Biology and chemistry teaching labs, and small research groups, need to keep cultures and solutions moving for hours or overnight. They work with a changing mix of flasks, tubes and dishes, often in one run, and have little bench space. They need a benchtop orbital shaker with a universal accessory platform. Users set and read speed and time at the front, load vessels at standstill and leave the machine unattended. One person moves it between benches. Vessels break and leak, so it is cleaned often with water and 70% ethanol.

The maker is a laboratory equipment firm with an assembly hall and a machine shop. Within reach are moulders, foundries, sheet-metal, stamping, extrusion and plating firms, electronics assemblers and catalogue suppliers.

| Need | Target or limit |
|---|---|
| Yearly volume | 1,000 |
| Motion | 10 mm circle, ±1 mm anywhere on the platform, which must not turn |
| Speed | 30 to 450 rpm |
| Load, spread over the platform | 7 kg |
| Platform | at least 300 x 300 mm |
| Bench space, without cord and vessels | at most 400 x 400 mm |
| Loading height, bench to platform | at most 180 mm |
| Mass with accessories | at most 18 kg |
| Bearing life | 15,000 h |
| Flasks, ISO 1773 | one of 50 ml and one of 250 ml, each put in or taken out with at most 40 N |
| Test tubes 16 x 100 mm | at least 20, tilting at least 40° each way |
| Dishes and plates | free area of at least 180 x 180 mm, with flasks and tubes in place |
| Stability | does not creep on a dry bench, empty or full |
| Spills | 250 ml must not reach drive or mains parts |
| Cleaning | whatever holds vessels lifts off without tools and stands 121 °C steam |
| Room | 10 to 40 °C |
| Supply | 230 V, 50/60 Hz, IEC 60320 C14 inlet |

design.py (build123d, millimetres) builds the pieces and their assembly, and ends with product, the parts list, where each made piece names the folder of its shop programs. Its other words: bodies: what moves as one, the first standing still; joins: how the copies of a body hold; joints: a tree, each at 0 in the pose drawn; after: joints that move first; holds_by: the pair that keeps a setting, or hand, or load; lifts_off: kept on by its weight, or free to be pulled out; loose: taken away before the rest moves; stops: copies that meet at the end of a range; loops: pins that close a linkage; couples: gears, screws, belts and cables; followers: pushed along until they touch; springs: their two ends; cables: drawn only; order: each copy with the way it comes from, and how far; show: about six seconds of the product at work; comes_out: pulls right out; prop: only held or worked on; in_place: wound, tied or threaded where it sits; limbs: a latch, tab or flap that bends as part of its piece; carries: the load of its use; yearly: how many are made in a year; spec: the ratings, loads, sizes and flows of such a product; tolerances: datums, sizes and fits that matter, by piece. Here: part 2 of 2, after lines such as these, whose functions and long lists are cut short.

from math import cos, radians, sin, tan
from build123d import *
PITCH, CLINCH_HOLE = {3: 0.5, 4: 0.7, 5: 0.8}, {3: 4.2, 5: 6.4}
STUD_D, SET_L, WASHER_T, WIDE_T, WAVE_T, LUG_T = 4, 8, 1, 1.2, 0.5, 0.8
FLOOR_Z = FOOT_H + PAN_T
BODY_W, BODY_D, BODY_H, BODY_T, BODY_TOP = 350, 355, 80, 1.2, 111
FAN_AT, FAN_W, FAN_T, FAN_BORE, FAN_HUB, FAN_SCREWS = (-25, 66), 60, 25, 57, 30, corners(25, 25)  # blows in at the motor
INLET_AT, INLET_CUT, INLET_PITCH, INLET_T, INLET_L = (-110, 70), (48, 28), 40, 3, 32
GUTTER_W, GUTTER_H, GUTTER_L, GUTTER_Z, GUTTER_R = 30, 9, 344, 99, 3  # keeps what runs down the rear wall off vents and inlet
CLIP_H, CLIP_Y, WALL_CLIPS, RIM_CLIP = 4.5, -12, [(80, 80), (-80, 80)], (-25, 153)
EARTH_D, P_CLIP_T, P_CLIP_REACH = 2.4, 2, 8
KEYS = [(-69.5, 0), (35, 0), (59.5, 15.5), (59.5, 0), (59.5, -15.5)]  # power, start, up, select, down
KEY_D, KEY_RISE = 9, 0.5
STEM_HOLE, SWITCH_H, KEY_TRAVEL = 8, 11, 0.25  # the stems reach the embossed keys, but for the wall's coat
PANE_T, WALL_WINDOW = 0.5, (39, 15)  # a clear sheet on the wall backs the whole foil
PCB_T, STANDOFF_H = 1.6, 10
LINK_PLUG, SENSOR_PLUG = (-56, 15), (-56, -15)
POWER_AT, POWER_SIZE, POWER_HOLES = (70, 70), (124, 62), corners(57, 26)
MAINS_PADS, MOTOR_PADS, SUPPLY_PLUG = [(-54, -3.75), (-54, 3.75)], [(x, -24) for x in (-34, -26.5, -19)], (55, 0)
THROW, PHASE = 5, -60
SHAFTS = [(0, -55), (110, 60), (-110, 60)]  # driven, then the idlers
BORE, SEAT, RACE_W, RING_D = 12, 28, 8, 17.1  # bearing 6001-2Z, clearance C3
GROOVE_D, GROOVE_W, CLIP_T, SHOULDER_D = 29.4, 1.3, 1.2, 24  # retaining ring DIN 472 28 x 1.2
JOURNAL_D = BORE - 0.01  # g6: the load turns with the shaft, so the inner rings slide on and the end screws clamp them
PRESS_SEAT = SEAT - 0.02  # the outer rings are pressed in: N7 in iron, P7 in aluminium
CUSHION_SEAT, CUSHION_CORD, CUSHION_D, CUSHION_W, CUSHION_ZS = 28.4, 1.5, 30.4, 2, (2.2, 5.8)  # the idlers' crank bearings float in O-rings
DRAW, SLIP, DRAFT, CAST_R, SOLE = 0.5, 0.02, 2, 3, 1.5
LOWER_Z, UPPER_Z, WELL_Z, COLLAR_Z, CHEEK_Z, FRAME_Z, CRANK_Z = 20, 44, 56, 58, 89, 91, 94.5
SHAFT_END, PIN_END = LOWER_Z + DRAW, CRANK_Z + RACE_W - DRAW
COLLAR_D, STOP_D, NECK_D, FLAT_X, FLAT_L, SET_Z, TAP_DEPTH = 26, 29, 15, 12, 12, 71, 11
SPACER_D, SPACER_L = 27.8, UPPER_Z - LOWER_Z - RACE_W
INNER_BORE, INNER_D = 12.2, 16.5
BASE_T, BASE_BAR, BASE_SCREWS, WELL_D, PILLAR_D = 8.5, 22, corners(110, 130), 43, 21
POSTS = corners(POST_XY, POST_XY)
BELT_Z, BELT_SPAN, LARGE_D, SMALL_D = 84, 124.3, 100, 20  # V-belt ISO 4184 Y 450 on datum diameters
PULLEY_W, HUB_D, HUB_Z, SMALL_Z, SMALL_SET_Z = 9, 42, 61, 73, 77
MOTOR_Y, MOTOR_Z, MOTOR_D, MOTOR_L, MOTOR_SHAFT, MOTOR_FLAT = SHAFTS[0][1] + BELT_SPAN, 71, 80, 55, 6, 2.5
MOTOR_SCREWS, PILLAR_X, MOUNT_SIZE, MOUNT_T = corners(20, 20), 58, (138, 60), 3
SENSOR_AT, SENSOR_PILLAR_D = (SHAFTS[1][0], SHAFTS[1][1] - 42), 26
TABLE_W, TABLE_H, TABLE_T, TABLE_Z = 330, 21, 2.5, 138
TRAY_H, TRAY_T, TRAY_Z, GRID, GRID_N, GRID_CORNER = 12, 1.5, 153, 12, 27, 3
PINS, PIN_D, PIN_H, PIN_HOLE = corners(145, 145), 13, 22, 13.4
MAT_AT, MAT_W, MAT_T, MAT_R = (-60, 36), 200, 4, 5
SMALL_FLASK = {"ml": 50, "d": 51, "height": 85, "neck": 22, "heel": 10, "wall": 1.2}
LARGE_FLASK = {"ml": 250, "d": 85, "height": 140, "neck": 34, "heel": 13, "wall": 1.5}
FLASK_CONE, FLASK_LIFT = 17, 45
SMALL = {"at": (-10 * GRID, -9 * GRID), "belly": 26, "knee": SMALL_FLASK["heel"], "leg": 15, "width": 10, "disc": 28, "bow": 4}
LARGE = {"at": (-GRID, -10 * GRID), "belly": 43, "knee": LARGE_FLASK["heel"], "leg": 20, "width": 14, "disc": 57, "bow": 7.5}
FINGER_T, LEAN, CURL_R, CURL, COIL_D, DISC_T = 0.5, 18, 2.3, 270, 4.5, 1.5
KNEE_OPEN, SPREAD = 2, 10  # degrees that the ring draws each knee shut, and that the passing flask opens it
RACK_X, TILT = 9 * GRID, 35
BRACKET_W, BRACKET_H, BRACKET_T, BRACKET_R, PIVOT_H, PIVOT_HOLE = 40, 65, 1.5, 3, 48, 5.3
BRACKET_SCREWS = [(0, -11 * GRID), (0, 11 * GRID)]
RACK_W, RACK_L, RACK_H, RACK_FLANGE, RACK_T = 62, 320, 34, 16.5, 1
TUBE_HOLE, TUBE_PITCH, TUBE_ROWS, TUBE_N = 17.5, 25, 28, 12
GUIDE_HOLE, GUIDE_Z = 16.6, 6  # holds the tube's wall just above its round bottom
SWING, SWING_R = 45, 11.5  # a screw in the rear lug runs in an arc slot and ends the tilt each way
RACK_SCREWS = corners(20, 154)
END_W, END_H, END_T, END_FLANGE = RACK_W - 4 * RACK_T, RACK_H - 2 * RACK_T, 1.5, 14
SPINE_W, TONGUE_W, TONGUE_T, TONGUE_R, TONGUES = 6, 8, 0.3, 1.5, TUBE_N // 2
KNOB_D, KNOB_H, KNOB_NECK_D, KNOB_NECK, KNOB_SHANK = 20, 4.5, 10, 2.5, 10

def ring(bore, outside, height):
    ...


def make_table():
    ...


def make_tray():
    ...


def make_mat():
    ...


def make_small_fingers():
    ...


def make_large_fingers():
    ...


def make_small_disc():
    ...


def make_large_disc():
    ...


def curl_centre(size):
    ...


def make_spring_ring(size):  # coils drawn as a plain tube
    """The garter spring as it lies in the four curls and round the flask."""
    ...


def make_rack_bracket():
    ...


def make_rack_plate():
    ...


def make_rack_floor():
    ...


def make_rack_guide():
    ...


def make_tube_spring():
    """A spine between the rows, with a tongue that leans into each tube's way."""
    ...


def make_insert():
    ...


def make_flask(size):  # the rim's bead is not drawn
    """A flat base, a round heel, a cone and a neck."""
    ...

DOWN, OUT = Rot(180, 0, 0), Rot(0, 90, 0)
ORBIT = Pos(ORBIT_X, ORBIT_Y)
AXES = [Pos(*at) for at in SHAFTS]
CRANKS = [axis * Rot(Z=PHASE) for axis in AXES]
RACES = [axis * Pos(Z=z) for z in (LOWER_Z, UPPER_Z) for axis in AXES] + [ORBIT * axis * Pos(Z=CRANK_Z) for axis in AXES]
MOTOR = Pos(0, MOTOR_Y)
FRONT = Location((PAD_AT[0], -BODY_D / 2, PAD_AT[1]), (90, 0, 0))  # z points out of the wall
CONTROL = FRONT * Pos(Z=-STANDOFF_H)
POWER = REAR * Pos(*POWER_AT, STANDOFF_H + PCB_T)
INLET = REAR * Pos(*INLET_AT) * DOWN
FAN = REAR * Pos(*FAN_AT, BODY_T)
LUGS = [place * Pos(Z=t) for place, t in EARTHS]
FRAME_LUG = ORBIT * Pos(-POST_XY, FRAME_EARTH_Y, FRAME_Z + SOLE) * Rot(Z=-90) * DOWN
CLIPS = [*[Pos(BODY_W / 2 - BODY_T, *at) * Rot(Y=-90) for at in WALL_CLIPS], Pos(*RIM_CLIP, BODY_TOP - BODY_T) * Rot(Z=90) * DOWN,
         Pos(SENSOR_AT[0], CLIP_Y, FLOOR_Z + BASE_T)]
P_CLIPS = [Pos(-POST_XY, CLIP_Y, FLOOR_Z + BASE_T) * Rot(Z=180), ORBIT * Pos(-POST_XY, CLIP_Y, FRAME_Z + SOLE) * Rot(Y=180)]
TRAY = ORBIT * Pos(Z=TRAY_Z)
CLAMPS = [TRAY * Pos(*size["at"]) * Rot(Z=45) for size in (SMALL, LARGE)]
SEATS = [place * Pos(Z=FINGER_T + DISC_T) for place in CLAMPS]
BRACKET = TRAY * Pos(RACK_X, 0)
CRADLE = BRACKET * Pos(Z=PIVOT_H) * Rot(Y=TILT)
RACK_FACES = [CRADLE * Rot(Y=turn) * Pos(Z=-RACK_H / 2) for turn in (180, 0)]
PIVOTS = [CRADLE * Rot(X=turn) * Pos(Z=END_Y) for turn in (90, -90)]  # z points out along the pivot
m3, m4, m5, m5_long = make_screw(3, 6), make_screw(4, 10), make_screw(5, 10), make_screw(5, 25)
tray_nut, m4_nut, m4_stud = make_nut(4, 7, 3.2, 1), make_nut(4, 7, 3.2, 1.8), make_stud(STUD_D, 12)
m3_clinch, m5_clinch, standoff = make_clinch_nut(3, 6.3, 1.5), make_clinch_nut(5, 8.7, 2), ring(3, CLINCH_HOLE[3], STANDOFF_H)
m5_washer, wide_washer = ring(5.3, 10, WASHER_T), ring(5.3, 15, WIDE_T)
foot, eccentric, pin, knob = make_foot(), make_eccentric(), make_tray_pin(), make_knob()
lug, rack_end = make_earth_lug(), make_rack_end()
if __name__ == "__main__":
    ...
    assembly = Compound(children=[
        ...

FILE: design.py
        *[place * lug for place in (*LUGS, FRAME_LUG)],  # Earth lug
        *[place * Pos(Z=LUG_T) * m4_nut for place in LUGS],  # Earth nut
        FRAME_LUG * Pos(Z=LUG_T) * m4,  # Earth screw, thread lock-1
        ORBIT * Pos(Z=TABLE_Z) * make_table(),  # Table-1
        *[ORBIT * Pos(*at, TABLE_Z) * m5 for at in POSTS],  # Table screw, thread lock
        *[ORBIT * Pos(*at, TABLE_Z) * pin for at in PINS],  # Tray pin
        *[ORBIT * Pos(*at, TABLE_Z) * DOWN * make_insert() for at in PINS],  # Pin insert
        *[ORBIT * Pos(*at, TABLE_Z - TABLE_T) * DOWN * m5 for at in PINS],  # Pin screw, thread lock
        TRAY * make_tray(),  # Tray-1
        TRAY * Pos(*MAT_AT) * make_mat(),  # Mat-1
        CLAMPS[0] * make_small_fingers(),  # Small fingers-1
        CLAMPS[1] * make_large_fingers(),  # Large fingers-1
        CLAMPS[0] * Pos(Z=FINGER_T) * make_small_disc(),  # Small disc-1
        CLAMPS[1] * Pos(Z=FINGER_T) * make_large_disc(),  # Large disc-1
        CLAMPS[0] * make_spring_ring(SMALL),  # Small spring ring-1
        CLAMPS[1] * make_spring_ring(LARGE),  # Large spring ring-1
        *[place * DOWN * m4_stud for place in SEATS],  # Tray stud
        *[BRACKET * Pos(*at, BRACKET_T) * m4 for at in BRACKET_SCREWS],  # Bracket screw
        *[place * Pos(Z=-TRAY_T) * DOWN * tray_nut for place in CLAMPS],  # Tray nut
        *[BRACKET * Pos(*at, -TRAY_T) * DOWN * tray_nut for at in BRACKET_SCREWS],  # Tray nut
        BRACKET * make_rack_bracket(),  # Rack bracket-1
        BRACKET * Pos(SWING_R, TABLE_W / 2, PIVOT_H) * Rot(X=-90) * m3,  # Stop screw, thread lock-1
        RACK_FACES[0] * make_rack_plate(),  # Rack plate-1
        RACK_FACES[1] * make_rack_floor(),  # Rack floor-1
        RACK_FACES[1] * Pos(Z=GUIDE_Z) * make_rack_guide(),  # Rack guide-1
        *[RACK_FACES[0] * Pos(0, side * TONGUES * TUBE_PITCH / 2, RACK_T) * make_tube_spring() for side in (-1, 1)],  # Tube spring
        *[place * DOWN * rack_end for place in PIVOTS],  # Rack end
        *[place * Pos(*at) * DOWN * m3 for place in RACK_FACES for at in RACK_SCREWS],  # Rack screw, thread lock
        *[place * Pos(*at, RACK_T + END_T) * m3_clinch for at in RACK_SCREWS for place in RACK_FACES],  # Rack nut
        *[place * Pos(Z=-END_T) * DOWN * m5_clinch for place in PIVOTS],  # Pivot nut
        *[place * wide_washer for place in PIVOTS],  # Friction washer
        *[place * Pos(Z=WIDE_T + BRACKET_T) * m5_washer for place in PIVOTS],  # Knob washer
        *[place * Pos(Z=WIDE_T + BRACKET_T + WASHER_T) * ring(5.3, 10, WAVE_T) for place in PIVOTS],  # Wave washer
        *[place * Pos(Z=WIDE_T + BRACKET_T + WASHER_T + WAVE_T) * knob for place in PIVOTS],  # Knob
        SEATS[0] * make_flask(SMALL_FLASK),  # Small flask-1
        SEATS[1] * make_flask(LARGE_FLASK),  # Large flask-1
    ])


def copies(name, *numbers):
    return [f"{name}-{n}" for n in numbers]


def first(name, count):
    return copies(name, *range(1, count + 1))


def point(place, *at):
    return list((place * Pos(*at)).position)


def normal(place):
    return list(place.z_axis.direction)


def made(name, material, finish, **more):
    return {name: {"folder": name.lower().replace(" ", "_"), "material": material, "finish": finish, **more}}


def bought(what, *names, **more):
    return {name: {"bought": what, **more} for name in names}


def put(names, way=None, travel=30):
    return {"put": [names] if isinstance(names, str) else names, **({"from": way, "travel": travel} if way else {})}


def bearings(*numbers):
    return copies("Inner ring", *numbers) + copies("Outer ring", *numbers)


def shaft(n):
    return [f"Eccentric-{n}", f"Inner spacer-{n}", *copies("Inner ring", n, n + 3, n + 6), *copies("Shaft washer", n, n + 3),
            *copies("Shaft screw, thread lock", n, n + 3)]


def clamp_steps(size, n):
    return [{"group": f"{size} clamp", "steps": [
        put(f"{size} disc-1"), put(f"Tray stud-{n}", UP), put(f"{size} fingers-1", BELOW, 60),
        {"put": [f"{size} spring ring-1"], "in_place": "threaded"}]}, put(f"@{size} clamp", UP)]


def finger_limb(name, size, place, n):
    """The whole knee bends, so the finger swings about the corner of sole and leg."""
    turn, half = Rot(Z=90 * n), size["width"] / 2 + FINGER_T
    ends = point(turn, size["disc"] / 2, -half, 0.8 * size["knee"]), point(turn * Pos(*curl_centre(size)), COIL_D, half, COIL_D)
    return {"name": f"{name} finger {n}", "of": f"{name} fingers-1", "box": [list(map(pick, *ends)) for pick in (min, max)],
            "at": point(place * turn, size["belly"], 0, FINGER_T / 2), "axis": normal(place * turn * Rot(X=-90)), "range": [0, SPREAD]}


def cable(d, colour, *stations):
    return {"d": d, "finish": f"{colour} plastic", "through": [[*(body or ["frame"]), at, way] for at, way, *body in stations]}


def crimp(lug, way):
    return point(lug, 12, 0, LUG_T), way


UP, BELOW, FORE, AFT, LEFT, RIGHT = [0, 0, 1], [0, 0, -1], [0, -1, 0], [0, 1, 0], [-1, 0, 0], [1, 0, 0]
RADIAL = normal(CRANKS[0] * OUT)
STAINLESS, SPRING_STRIP, POLISHED = "stainless steel 304", "stainless spring steel 301", "polished stainless steel"
A2 = {"material": STAINLESS, "finish": "stainless steel"}
HARDENED = {**A2, "material": "stainless steel 17-4PH"}  # clinches in stainless sheet
KEY_NAMES = ["power key", "start key", "up key", "select key", "down key"]
KNOBS = ["front knob", "rear knob"]
FLASKS, FINGERS = {"Small": SMALL_FLASK, "Large": LARGE_FLASK}, range(1, 5)
PUSH = {"Small": [[30, -0.3], [27, 19], [22, 27], [15, 6], [3, -1]], "Large": [[39.5, -1], [36, 25], [30, 27], [20, 4], [2, -2]]}  # mm above the disc, N
EASED = {name: 90 for name in KNOBS}  # a quarter turn: the wave washers still hold the loaded rack

product = {
    "name": "Benchtop orbital shaker with universal tray",
    "yearly": 1000,
    "pieces": {
        **made("Pan", "steel DC01", "#3c3b42 paint"),
        **made("Deck", "steel DC01", "#1e1e22 paint"),
        **made("Housing front", "steel DC01", "#f1f2f6 paint"),
        **made("Housing rear", "steel DC01", "#f1f2f6 paint"),
        **made("Rear gutter", "steel DC01", "#f1f2f6 paint"),
        **made("Foot", "rubber NBR", "black rubber"),
        **made("Keypad foil", "PET", "#403f46 plastic"),
        **made("Pane", "PET", "clear"),
        **made("Control board", "FR4", "green plastic"),
        **made("Power board", "FR4", "green plastic"),
        **made("Drive base", "cast iron", "grey paint"),
        **made("Drive frame", "aluminium A356", "aluminium"),
        **made("Eccentric", "steel C45", "blackened steel"),
        **made("Bearing spacer", "aluminium 6061-T6", "aluminium"),
        **made("Inner spacer", "aluminium 6061-T6", "aluminium"),
        **made("Large pulley", "aluminium 6061-T6", "aluminium"),
        **made("Small pulley", "aluminium 6061-T6", "aluminium"),
        **made("Encoder wheel", "aluminium 6061-T6", "aluminium"),
        **made("Counterweight", "mild steel S235", "zinc steel"),
        **made("Motor plate", "mild steel S235", "zinc steel"),
        **made("Table", "aluminium 5052-H32", "anodised aluminium"),
        **made("Tray pin", "acetal (POM)", "#e2e2dc plastic"),
        **made("Tray", STAINLESS, POLISHED),
        **made("Mat", "rubber silicone", "#5d5c68 rubber"),  # a tacky grade
        **made("Small fingers", SPRING_STRIP, POLISHED, flexible=True),
        **made("Large fingers", SPRING_STRIP, POLISHED, flexible=True),
        **made("Small disc", STAINLESS, "stainless steel"),
        **made("Large disc", STAINLESS, "stainless steel"),
        **made("Rack bracket", STAINLESS, POLISHED),
        **made("Rack plate", STAINLESS, POLISHED),
        **made("Rack floor", STAINLESS, POLISHED),
        **made("Rack guide", STAINLESS, POLISHED),
        **made("Rack end", STAINLESS, POLISHED),
        **made("Tube spring", SPRING_STRIP, "stainless steel", flexible=True),
        **made("Knob", "brass C360", "black"),  # black nickel plate
        **bought("ISO7380 M5x10", "Foot screw, thread lock", "Base screw, thread lock", "Shaft screw, thread lock",  # all locks are dry patches
                 "Table screw, thread lock", "Pin screw, thread lock", **A2),
        **bought("ISO7380 M5x8", "Leg screw, thread lock"),
        **bought("ISO7380 M5x12", "Pillar screw, thread lock"),
        **bought("ISO7380 M5x25", "Weight screw, thread lock"),
        **bought("ISO7380 M4x10", "Motor screw, thread lock", "Earth screw, thread lock", "Clip screw, thread lock", "Bracket screw", **A2),
        **bought("ISO7380 M4x35", "Fan screw", **A2),
        **bought("ISO7380 M3x6", "Sensor screw, thread lock", "Board screw, thread lock", "Rack screw, thread lock",
                 "Stop screw, thread lock", "Deck screw, thread lock", **A2),
        **bought("ISO7380 M3x8", "Inlet screw, thread lock"),
        **bought("ISO4026 M5x8", "Hub set screw, thread lock"),
        **bought("ISO4026 M4x8", "Pulley set screw, thread lock"),
        **bought("ISO10511 M4", "Earth nut", "Fan nut", **A2),
        **bought("all-metal lock nut M4, 4.2 high, PTFE-coated", "Tray nut", **A2,
                 threads=[{"male": False, "d": 4, "pitch": 0.7, "from": [0, 0, 0], "to": [0, 0, 4.2]}]),
        **bought("CLINCH M5", "Foot nut", "Leg nut"),
        **bought("CLINCH M5", "Pivot nut", **HARDENED),
        **bought("CLINCH M3", "Inlet nut", "Rim nut"),
        **bought("CLINCH M3", "Rack nut", **HARDENED),
        **bought("INSERT M5x8", "Pin insert"),
        **bought("STUD M4x12", "Earth stud", **A2),
        **bought("STUD M4x12", "Tray stud", **HARDENED),
        **bought("STANDOFF M3x10", "Standoff"),
        **bought("ISO7089 M5", "Knob washer", **A2),
        **bought("DIN137 M5", "Wave washer", material=SPRING_STRIP, finish="stainless steel"),
        **bought("ORING 28x1.5", "Cushion ring", material="rubber NBR"),
        **bought("self-adhesive closed-cell EPDM foam tape 6 x 2", "Deck gasket", material="foam", finish="black rubber"),
        **bought("cable P-clip 2.4, hole 4.3", "P-clip", material="PA6", finish="white plastic"),
        **bought("fan 230 V 4 W, 60 x 60 x 25, 25 m3/h", "Fan", finish="black plastic", grams=60),
        **bought("wide washer ISO 7093 5.3 x 15", "Foot washer", "Shaft washer", "Pillar washer", "Friction washer", **A2),
        **bought("spacer sleeve 5.3 x 8 x 4", "Foot sleeve", **A2),
        **bought("push-in collar grommet 34 x 40 x 46", "Post grommet", material="rubber EPDM", finish="black rubber"),
        **bought("self-adhesive cable clip 16 x 16", "Cable clip", material="PA6", finish="white plastic"),
        **bought("retaining ring DIN 472 28 x 1.2", "Retaining ring", material="spring steel", finish="blackened steel", flexible=True),
        **bought("BEARING 6001", "Inner ring", "Outer ring"),
        **bought("V-belt Y 450", "Belt", material="rubber CR", finish="black rubber"),
        **bought("garter spring 4.5 x 0.5, 130 long", "Small spring ring", material=SPRING_STRIP, finish="stainless steel", grams=5, flexible=True),
        **bought("garter spring 4.5 x 0.5, 200 long", "Large spring ring", material=SPRING_STRIP, finish="stainless steel", grams=8, flexible=True),
        **bought(MOTOR_NAME := "AC capacitor motor 230 V 45 W 2700 rpm with thermal cut-out", "Motor", finish="black paint", grams=1200,
                 threads=[{"male": False, "d": 4, "pitch": 0.7, "from": [*at, 0], "to": [*at, -8]} for at in MOTOR_SCREWS]),
        **bought(MOTOR_NAME, "Motor shaft", finish="steel"),
        **bought("slotted optical sensor 5 V, 5 mm gap", "Speed sensor", finish="black plastic", grams=4),
        **bought("mains inlet C14 250 V with two-pole switch and fuse T1A", "Mains inlet", finish="black plastic", grams=60),
        **bought("ring terminal M4", "Earth lug", material="copper", finish="tin"),
        **bought("LCD module, 4 digits, serial, 5 V", "Display", finish="#b9c0bd plastic", grams=8),
        **bought("tactile switch 6 x 6 x 11, 1.6 N", "Key switch", "Key stem", finish="black plastic", grams=0.2),
        **{f"{name} flask": {"bought": f"conical flask {flask['ml']} ml, ISO 1773", "material": "borosilicate glass 3.3", "finish": "clear", "prop": True}
           for name, flask in FLASKS.items()},
    },
    "bodies": {
        "frame": ["Pan-1"],
        "rotor": ["Motor shaft-1", "Small pulley-1", "Pulley set screw, thread lock-1"],
        "crank": [*shaft(1), "Large pulley-1", "Counterweight-1", *first("Weight screw, thread lock", 2), "Hub set screw, thread lock-1"],
        "right idler": [*shaft(2), "Encoder wheel-1", "Hub set screw, thread lock-2"],
        "left idler": shaft(3),
        "table": ["Drive frame-1", *copies("Outer ring", 7, 8, 9), *copies("Retaining ring", 4, 5, 6), "Table-1",
                  *first("Table screw, thread lock", 4), *first("Tray pin", 4), *first("Pin insert", 4), *first("Pin screw, thread lock", 4),
                  "Earth lug-6", "Earth screw, thread lock-1", "P-clip-2", "Clip screw, thread lock-2", *first("Cushion ring", 4)],
        "tray": ["Tray-1", *[f"{size} {name}-1" for size in ("Small", "Large") for name in ("fingers", "disc", "spring ring")],
                 *first("Tray stud", 2), *first("Bracket screw", 2), *first("Tray nut", 4), "Rack bracket-1", "Stop screw, thread lock-1"],
        "mat": ["Mat-1"],
        **{f"{name} flask": [f"{name} flask-1"] for name in FLASKS},
        "cradle": ["Rack plate-1", "Rack floor-1", *first("Tube spring", 2), *first("Rack end", 2), *first("Rack screw, thread lock", 8),
                   *first("Rack nut", 8), *first("Pivot nut", 2), *first("Friction washer", 2), "Rack guide-1"],
        **{name: [f"Knob-{n}", f"Wave washer-{n}", f"Knob washer-{n}"] for n, name in enumerate(KNOBS, 1)},
        **{name: [f"Key stem-{n}"] for n, name in enumerate(KEY_NAMES, 1)},
    },
    "joins": [
        ["Housing front-1", "Housing rear-1", "weld"],  # TIG, as are the rim's mitres
        ["Rear gutter-1", "Housing rear-1", "weld"],  # its upper edge is sealed before painting
        ["Rack guide-1", "Rack floor-1", "weld"],  # spots through both flanges
        *[[f"{size} disc-1", f"{size} fingers-1", "weld"] for size in ("Small", "Large")],  # spots, so that the fingers hold the stud against its nut
        *[[name, "Rack plate-1", "weld"] for name in first("Tube spring", 2)],  # spots on the spine, between the tongues
        *[[name, host, "press"] for host, names in {  # clinched parts and heat-set inserts are drawn size on size
            "Pan-1": [*first("Foot nut", 4), *copies("Earth stud", 3, 4)],
            "Deck-1": ["Earth stud-5"],
            "Housing front-1": [*first("Standoff", 6), *copies("Leg nut", 2, 3), *copies("Rim nut", 2, 3, 6, 7, 10, 11)],
            "Housing rear-1": [*copies("Standoff", 7, 8, 9, 10), *first("Inlet nut", 2), *first("Earth stud", 2), *copies("Leg nut", 1, 4),
                               *copies("Rim nut", 1, 4, 5, 8, 9, 12)],
            "Drive base-1": first("Outer ring", 6),
            "Drive frame-1": ["Outer ring-7"],
            **{f"Tray pin-{n}": [f"Pin insert-{n}"] for n in range(1, 5)},
            "Small disc-1": ["Tray stud-1"], "Large disc-1": ["Tray stud-2"],
            "Rack end-1": ["Pivot nut-1", *first("Rack nut", 4)],
            "Rack end-2": ["Pivot nut-2", *copies("Rack nut", 5, 6, 7, 8)]}.items() for name in names],
        *[["Deck gasket-1", name, "glue"] for name in ("Housing front-1", "Housing rear-1")],
        *[[name, host, "glue"] for name, host in zip(first("Cable clip", 4), ["Housing front-1"] * 2 + ["Housing rear-1", "Drive base-1"])],
        *[[name, "Pane-1", "glue"] for name in ("Housing front-1", "Keypad foil-1")],
        *[[name, "Control board-1", "solder"] for name in first("Display", 2) + first("Key switch", 5)],
    ],
    "joints": [
        {"name": "motor", "type": "hinge", "on": "frame", "moves": "rotor", "at": point(MOTOR, 0, 0, MOTOR_Z), "axis": UP},
        *[{"name": name, "type": "hinge", "on": "frame", "moves": name, "at": point(axis, 0, 0, UPPER_Z), "axis": UP}
          for name, axis in zip(("crank", "right idler", "left idler"), AXES)],
        {"name": "table", "type": "hinge", "on": "crank", "moves": "table", "at": point(RACES[6], 0, 0, RACE_W / 2), "axis": UP},
        {"name": "tray", "type": "slide", "on": "table", "moves": "tray", "at": point(TRAY), "axis": UP, "range": [0, 15],
         "lifts_off": True, "comes_out": True},
        {"name": "mat", "type": "slide", "on": "tray", "moves": "mat", "at": point(TRAY, *MAT_AT), "axis": UP, "range": [0, 20], "loose": True},
        *[{"name": f"{name} flask", "type": "slide", "on": "tray", "moves": f"{name} flask", "at": point(seat), "axis": UP,
           "range": [0, FLASK_LIFT], "loose": True} for name, seat in zip(FLASKS, SEATS)],
        {"name": "tilt", "type": "hinge", "on": "tray", "moves": "cradle", "at": point(CRADLE), "axis": AFT,
         "range": [-SWING - TILT, SWING - TILT], "after": EASED, "holds_by": ["Friction washer-1", "Rack bracket-1"]},
        *[{"name": name, "type": "screw", "on": "cradle", "moves": name, "at": point(place), "axis": normal(place), "pitch": PITCH[5],
           "range": [0, 2880], "comes_out": True} for name, place in zip(KNOBS, PIVOTS)],
        *[{"name": name, "type": "slide", "on": "frame", "moves": name, "at": point(CONTROL, *at), "axis": AFT, "range": [0, KEY_TRAVEL]}
          for name, at in zip(KEY_NAMES, KEYS)],
    ],
    "stops": [{"joint": "tray", "at": 0, "between": ["Tray-1", "Tray pin-1"]},
              *[{"joint": "tilt", "at": end - TILT, "between": ["Rack end-2", "Stop screw, thread lock-1"]} for end in (-SWING, SWING)],
              *[{"joint": name, "at": 0, "between": [f"Knob washer-{n}", "Rack bracket-1"]} for n, name in enumerate(KNOBS, 1)]],
    "loops": [{"between": [name, "table"], "at": point(race, 0, 0, RACE_W / 2), "axis": UP}
              for name, race in zip(("right idler", "left idler"), RACES[7:])],
    "couples": [{"follows": "crank", "drive": "motor", "between": ["Large pulley-1", "Small pulley-1"], "belt": "Belt-1"}],
    "limbs": [finger_limb(name, size, place, n) for name, size, place in zip(FLASKS, (SMALL, LARGE), CLAMPS) for n in FINGERS],
    "followers": [{"joint": f"{name} finger {n}", "between": [f"{name} finger {n}", f"{name} flask-1"], "toward": -1} for name in FLASKS for n in FINGERS],
    "springs": [{"copy": f"{name} spring ring-1",
                 **{end: [f"{name} finger {n}", point(place * Rot(Z=90 * n), *curl_centre(size))] for end, n in (("from", 2), ("to", 4))}}
                for name, size, place in zip(FLASKS, (SMALL, LARGE), CLAMPS)],
    "cables": [  # drawn to the pads of their terminals and plugs
        *[cable(2.4, colour, (point(INLET, 12, -2 * y, -INLET_L), FORE), ([-75, 138, 90 + y], RIGHT), (point(CLIPS[2], 0, 0, CLIP_H - y / 3), RIGHT),
                ([10, 142, 88 + y], BELOW), (point(POWER, x, y), AFT)) for colour, (x, y) in zip(("brown", "blue"), MAINS_PADS)],
        *[cable(1.6, colour, (point(INLET, 12, -2 * y, -INLET_L), FORE), ([-80, 137, 62 + y], RIGHT), (point(FAN, -FAN_W / 2, y / 3, FAN_T - 2), RIGHT))
          for colour, (_, y) in zip(("brown", "blue"), MAINS_PADS)],
        *[cable(2, colour, (point(POWER, x, y), FORE), ([POWER_AT[0] + x, 136, 44], FORE), (point(MOTOR * Rot(Z=-30), 0, MOTOR_D / 2, z), FORE))
          for colour, (x, y), z in zip(("blue", "black", "brown"), MOTOR_PADS, (34, 37, 40))],
        *[cable(EARTH_D, "green-yellow", *stations) for stations in (
            [(point(INLET, -12, 0, -INLET_L), FORE), ([-133, 138, 70], LEFT), crimp(LUGS[0], AFT)],
            [crimp(LUGS[1], FORE), ([-90, 115, 30], FORE), ([-78, 60, 26], FORE), ([-60, 36, 26], FORE), crimp(LUGS[2], BELOW)],
            [crimp(LUGS[2], UP), ([-42, 26, 30], RIGHT), (point(MOTOR * Rot(Z=135), 0, MOTOR_D / 2, 32), AFT)],
            [crimp(LUGS[1], FORE), ([-160, 110, 48], FORE), ([-162, 50, 70], UP), ([-158, 115, 92], AFT), ([-120, 138, 96], RIGHT),
             crimp(LUGS[4], UP)],  # slack to lift the deck off the posts and stand it behind
            [crimp(LUGS[3], UP), ([-95, 10, 28], LEFT), (point(P_CLIPS[0], P_CLIP_REACH, 0, EARTH_D), FORE),  # a loop of extra flexible wire
             ([-118, -50, 57], UP), (point(P_CLIPS[1], P_CLIP_REACH, 0, EARTH_D), AFT, "table"), (*crimp(FRAME_LUG, UP), "table")])],
        cable(4, "grey", (point(POWER, *SUPPLY_PLUG), FORE), ([150, 135, 78], RIGHT), *[(point(clip, 0, 0, CLIP_H), FORE) for clip in CLIPS[:2]],
              ([90, -148, 90], LEFT), (point(CONTROL, *LINK_PLUG, -PCB_T), FORE)),
        cable(3, "grey", ([SENSOR_AT[0], SENSOR_AT[1] - 4, WELL_Z + 6], FORE), (point(CLIPS[3], 0, 0, CLIP_H), FORE), ([70, -145, 35], LEFT),
              (point(CONTROL, *SENSOR_PLUG, -PCB_T), FORE)),
    ],
    "order": [
        put("Pan-1"), put(first("Foot nut", 4), UP), put(copies("Earth stud", 3, 4), BELOW),
        put(first("Foot", 4), BELOW), put(first("Foot sleeve", 4), BELOW), put(first("Foot washer", 4), BELOW),
        put(first("Foot screw, thread lock", 4), BELOW),
        {"group": "drive", "steps": [
            put("Drive base-1"), put(bearings(1, 2, 3), UP, 60), put(first("Bearing spacer", 3), UP, 60), put(first("Inner spacer", 3), UP, 60),
            put(bearings(4, 5, 6), UP), put(first("Retaining ring", 3), UP), put(first("Eccentric", 3), UP, 60),
            put(first("Shaft washer", 3), BELOW), put(first("Shaft screw, thread lock", 3), BELOW),
            {"group": "flywheel", "steps": [put("Large pulley-1"), put("Counterweight-1", BELOW), put(first("Weight screw, thread lock", 2), BELOW)]},
            put("@flywheel", UP, 60), put("Encoder wheel-1", UP, 60), put(first("Hub set screw, thread lock", 2), RADIAL),
            put("Speed sensor-1", FORE), put(first("Sensor screw, thread lock", 2), UP), put("Cable clip-4", UP),
            put("P-clip-1", UP), put("Clip screw, thread lock-1", UP),
            {"group": "motor", "steps": [put(["Motor-1", "Motor shaft-1"]), put("Motor plate-1", UP), put(first("Motor screw, thread lock", 4), UP),
                                         put("Small pulley-1", UP), put("Pulley set screw, thread lock-1", RIGHT)]},
            put("@motor", UP, 100), {"put": ["Belt-1"], "in_place": "wound"},  # the endless belt is laid on with the motor slid forward
            put(first("Pillar washer", 2), UP), put(first("Pillar screw, thread lock", 2), UP),
            {"group": "carrier", "steps": [
                put("Drive frame-1"), put(first("Cushion ring", 4), BELOW), put(bearings(7, 8, 9), BELOW), put(copies("Retaining ring", 4, 5, 6), BELOW),
                put(["Earth lug-6", "P-clip-2"], BELOW), put(["Earth screw, thread lock-1", "Clip screw, thread lock-2"], BELOW)]},
            put("@carrier", UP), put(copies("Shaft washer", 4, 5, 6), UP), put(copies("Shaft screw, thread lock", 4, 5, 6), UP)]},
        put("@drive", UP, 60), put(first("Base screw, thread lock", 4), BELOW),
        {"group": "housing", "steps": [
            put("Housing front-1"), put("Housing rear-1", UP, 100), put("Rear gutter-1", AFT),
            put(first("Rim nut", 12), UP), put(first("Standoff", 6), FORE),
            *[{"put": copies("Leg nut", *pair), "path": [[0, 0, 10], [x, 0, 0]]} for pair, x in (((1, 4), 30), ((2, 3), -30))],
            put([*copies("Standoff", 7, 8, 9, 10), *first("Earth stud", 2)], AFT), put(first("Inlet nut", 2), FORE),
            put(first("Cable clip", 2), LEFT, 60), put("Cable clip-3", BELOW), put("Deck gasket-1", UP),
            put("Pane-1", FORE), put("Keypad foil-1", FORE),
            {"group": "control", "steps": [put("Control board-1"), put(first("Display", 2), FORE),
                                           *[put([f"Key switch-{n}", f"Key stem-{n}"], FORE) for n in range(1, 6)]]},
            put("@control", AFT), put(first("Board screw, thread lock", 6), AFT),
            put("Power board-1", FORE), put(copies("Board screw, thread lock", 7, 8, 9, 10), FORE),
            put("Mains inlet-1", AFT, 50), put(first("Inlet screw, thread lock", 2), AFT),
            put("Fan-1", FORE), put(first("Fan screw", 4), AFT, 40), put(first("Fan nut", 4), FORE),
            put(first("Earth lug", 2), FORE), put(first("Earth nut", 2), FORE)]},
        put("@housing", UP, 150), put(first("Leg screw, thread lock", 4), BELOW),
        put(copies("Earth lug", 3, 4), UP), put(copies("Earth nut", 3, 4), UP),  # through the open top, as are the plugs of motor and sensor
        {"group": "deck", "steps": [put("Deck-1"), put("Earth stud-5", UP), put("Earth lug-5", BELOW), put("Earth nut-5", BELOW),
                                    put(first("Post grommet", 4), UP)]},
        put("@deck", UP, 40), put(first("Deck screw, thread lock", 12), UP),
        *[{"group": f"pin {n}", "steps": [put(f"Tray pin-{n}"), put(f"Pin insert-{n}", BELOW)]} for n in range(1, 5)],
        {"group": "table", "steps": [put("Table-1"), *[put(f"@pin {n}", UP) for n in range(1, 5)],
                                     put(first("Pin screw, thread lock", 4), BELOW)]},  # tightened with a tray on the tapers, which sets their pitch
        put("@table", UP), put(first("Table screw, thread lock", 4), UP),
        {"group": "tray", "steps": [
            put("Tray-1"), *clamp_steps("Small", 1), *clamp_steps("Large", 2),
            put("Rack bracket-1", UP), put(first("Bracket screw", 2), UP), put(first("Tray nut", 4), BELOW),
            *[{"group": f"end {n}", "steps": [put(f"Rack end-{n}"), put(f"Pivot nut-{n}", way),
                                             *[put(f"Rack nut-{4 * n - 3 + i}", normal(RACK_FACES[i % 2]), 5) for i in range(4)]]}
              for n, way in ((1, AFT), (2, FORE))],
            {"group": "hole plate", "steps": [put("Rack plate-1"), put(first("Tube spring", 2), normal(RACK_FACES[0]))]},
            {"group": "cradle", "steps": [
                put("Rack floor-1"), put("Rack guide-1", normal(CRADLE)), put("@end 1", FORE), put("@end 2", AFT),
                put(copies("Rack screw, thread lock", 5, 6, 7, 8), normal(RACK_FACES[0])),
                put("@hole plate", normal(CRADLE)), put(first("Rack screw, thread lock", 4), normal(CRADLE))]},
            put("@cradle", UP, 80), put(first("Friction washer", 2), UP, 40), put("Stop screw, thread lock-1", AFT),
            *[put(f"{name}-{n}", way) for n, way in ((1, FORE), (2, AFT)) for name in ("Knob washer", "Wave washer", "Knob")]]},
        put("@tray", UP), put("Mat-1", UP), *[put(f"{name} flask-1", UP, FLASK_LIFT) for name in FLASKS],
    ],
    "show": [
        {"move": EASED, "seconds": 0.4}, {"move": {"tilt": -SWING - 10}, "seconds": 0.8},
        {"move": {name: 0 for name in KNOBS}, "seconds": 0.5},
        {"move": {"start key": KEY_TRAVEL}, "seconds": 0.2}, {"move": {"start key": 0}, "seconds": 0.2},
        {"move": {"motor": 9000}, "seconds": 4, "steady": True},
    ],
    "tolerances": {  # the three cranks must match in throw and in place
        "Drive base": {"general": "ISO 2768-mK", "datums": [[BASE_SCREWS[0][0] + 5, BASE_SCREWS[0][1], 0]], "features": [
            *[{"at": [*at, UPPER_Z + RACE_W / 2 - FLOOR_Z], "d": PRESS_SEAT, "size": [-0.008, 0.013], "position": 0.04} for at in SHAFTS],  # 28 N7
            *[{"at": [x + r, y, z - FLOOR_Z], "place": 0.03} for x, y in SHAFTS  # shoulder and ring groove
              for r, z in ((SEAT / 2 - 1, LOWER_Z), (SEAT / 2 + 0.4, UPPER_Z + RACE_W + GROOVE_W))]]},
        "Drive frame": {"general": "ISO 2768-mK", "datums": [[SEAT / 2 + 2, SHAFTS[0][1], 0]], "features": [
            *[{"at": [*at, CRANK_Z + RACE_W / 2 - FRAME_Z], "d": d, "size": size, "position": 0.04}
              for at, (d, size) in zip(SHAFTS, [(PRESS_SEAT, [-0.015, 0.006]), *[(CUSHION_SEAT, "H9")] * 2])],  # 28 P7
            *[{"at": [x + r, y, z - FRAME_Z], "place": 0.04} for x, y in SHAFTS
              for r, z in ((SEAT / 2 - 1, CRANK_Z + RACE_W), (SEAT / 2 + 0.4, CRANK_Z - GROOVE_W))]]},
        "Eccentric": {"general": "ISO 2768-mK", "datums": [[JOURNAL_D / 2, 0, 20]], "features": [
            *[{"at": [x + JOURNAL_D / 2, 0, z + RACE_W / 2 - SHAFT_END], "size": [-0.007, 0.004], "position": 0.03, "ra": 0.8}  # 12 g6
              for x, z in ((0, UPPER_Z), (THROW, CRANK_Z))],
            {"at": [(SLIP - COLLAR_D) / 2, 0, SET_Z - SHAFT_END], "size": "js7"}]},
        **{name: {"general": "ISO 2768-mK", "datums": [[HUB_D / 2 - 3, 0, z]], "features": [{"at": [-COLLAR_D / 2, 0, z + 5], "size": "H7"}]}
           for name, z in (("Large pulley", HUB_Z - BELT_Z), ("Encoder wheel", 0))},
        **{name: {"general": "ISO 2768-mK", "datums": [[d / 2 - 1, 0, 0]], "features": [{"at": [d / 2 - 1, 0, SPACER_L], "place": 0.03}]}
           for name, d in (("Bearing spacer", SPACER_D), ("Inner spacer", INNER_D))},
    },
    "carries": [{"on": ["Tray-1"], "newtons": 80}],

    "spec": {
        "size": [BODY_W, BODY_D + GUTTER_W, None], "grams": 15000, "volts": 230, "watts": 70, "ip": 20, "rpm": 500, "celsius": [10, 50], "range_c": [10, 50],
        "mates": [["Rack plate-1", "16x100 hole"]], "wetted": [], "meets": ["water", "ethanol"],
        "loads": [{"on": "Tray-1", "newtons": 110, "way": RIGHT}],  # 8 kg at 500 rpm
        "work": [{"drive": "motor", "by": "motor", "out": "crank", "travel": 360 * SMALL_D / LARGE_D, "newtons": 150, "rated": 55}],  # 15 W at the shaft
        "acts": [
            {"act": "lift tray", "joint": "tray", "from": 0, "to": 15, "grip": "Tray-1", "at": point(TRAY, -TABLE_W / 2, 0, -TRAY_H / 2),
             "hold": "Table-1", "by": ["weight"], "curve": [[0, 0], [0.5, 22], [15, 22]], "source": "worked"},
            {"act": "peel mat", "joint": "mat", "from": 0, "to": 20, "grip": "Mat-1", "at": point(TRAY * Pos(*MAT_AT), -MAT_W / 2, 0, MAT_T / 2),
             "hold": "Tray-1", "by": ["adhesive"], "curve": [[0, 0], [2, 12], [10, 8], [20, 2]], "source": "worked"},  # the tack is an estimate
            *[{"act": f"spring clamp: push the {flask['ml']} ml flask in", "joint": f"{name} flask", "from": FLASK_LIFT, "to": 0,
               "grip": f"{name} flask-1", "at": point(seat, 0, 0, flask["height"] - flask["neck"] / 2), "hold": "Tray-1",
               "by": [[f"{name} fingers-1", f"{name} flask-1"], f"{name} spring ring-1"],
               "curve": [[FLASK_LIFT, 0], *PUSH[name], [0, 0]], "source": "worked"} for (name, flask), seat in zip(FLASKS.items(), SEATS)],
            {"act": "loosen clamp screw", "joint": "front knob", "from": 0, "to": EASED["front knob"], "grip": "Knob-1",
             "at": point(PIVOTS[0], KNOB_D / 2, 0, 9), "hold": "Rack plate-1",
             "by": ["Wave washer-1", ["Knob washer-1", "Rack bracket-1"], ["Knob-1", "Pivot nut-1"]],
             "curve": [[0, 500], [15, 220], [90, 120]], "source": "worked"},
            {"act": "tilt rack", "joint": "tilt", "from": 0, "to": -TILT, "grip": "Rack plate-1", "at": point(CRADLE, RACK_W / 2, 0, RACK_H / 4),
             "hold": "Tray-1", "by": [*first("Wave washer", 2), ["Friction washer-1", "Rack bracket-1"]],
             "curve": [[0, 12], [-TILT, 11]], "source": "worked"},
            {"act": "tube from hole", "mate": "tube 16x100", "from": 0, "to": 50, "at": point(CRADLE, TUBE_ROWS / 2, TUBE_PITCH / 2, RACK_H / 2),
             "hold": "Rack plate-1", "by": ["Tube spring-2"], "curve": [[0, 2], [12, 1.9], [18, 0.2], [50, 0.2]], "source": "worked"},
            {"act": "key press", "joint": "start key", "from": 0, "to": KEY_TRAVEL, "grip": "Key stem-2", "at": point(FRONT, *KEYS[1], PANE_T + KEY_RISE),
             "hold": "Housing front-1", "by": ["Key switch-2"], "curve": [[0, 0.3], [0.15, 2.8], [0.2, 2.4], [KEY_TRAVEL, 3.4]], "source": "worked"},
        ],
    },
}
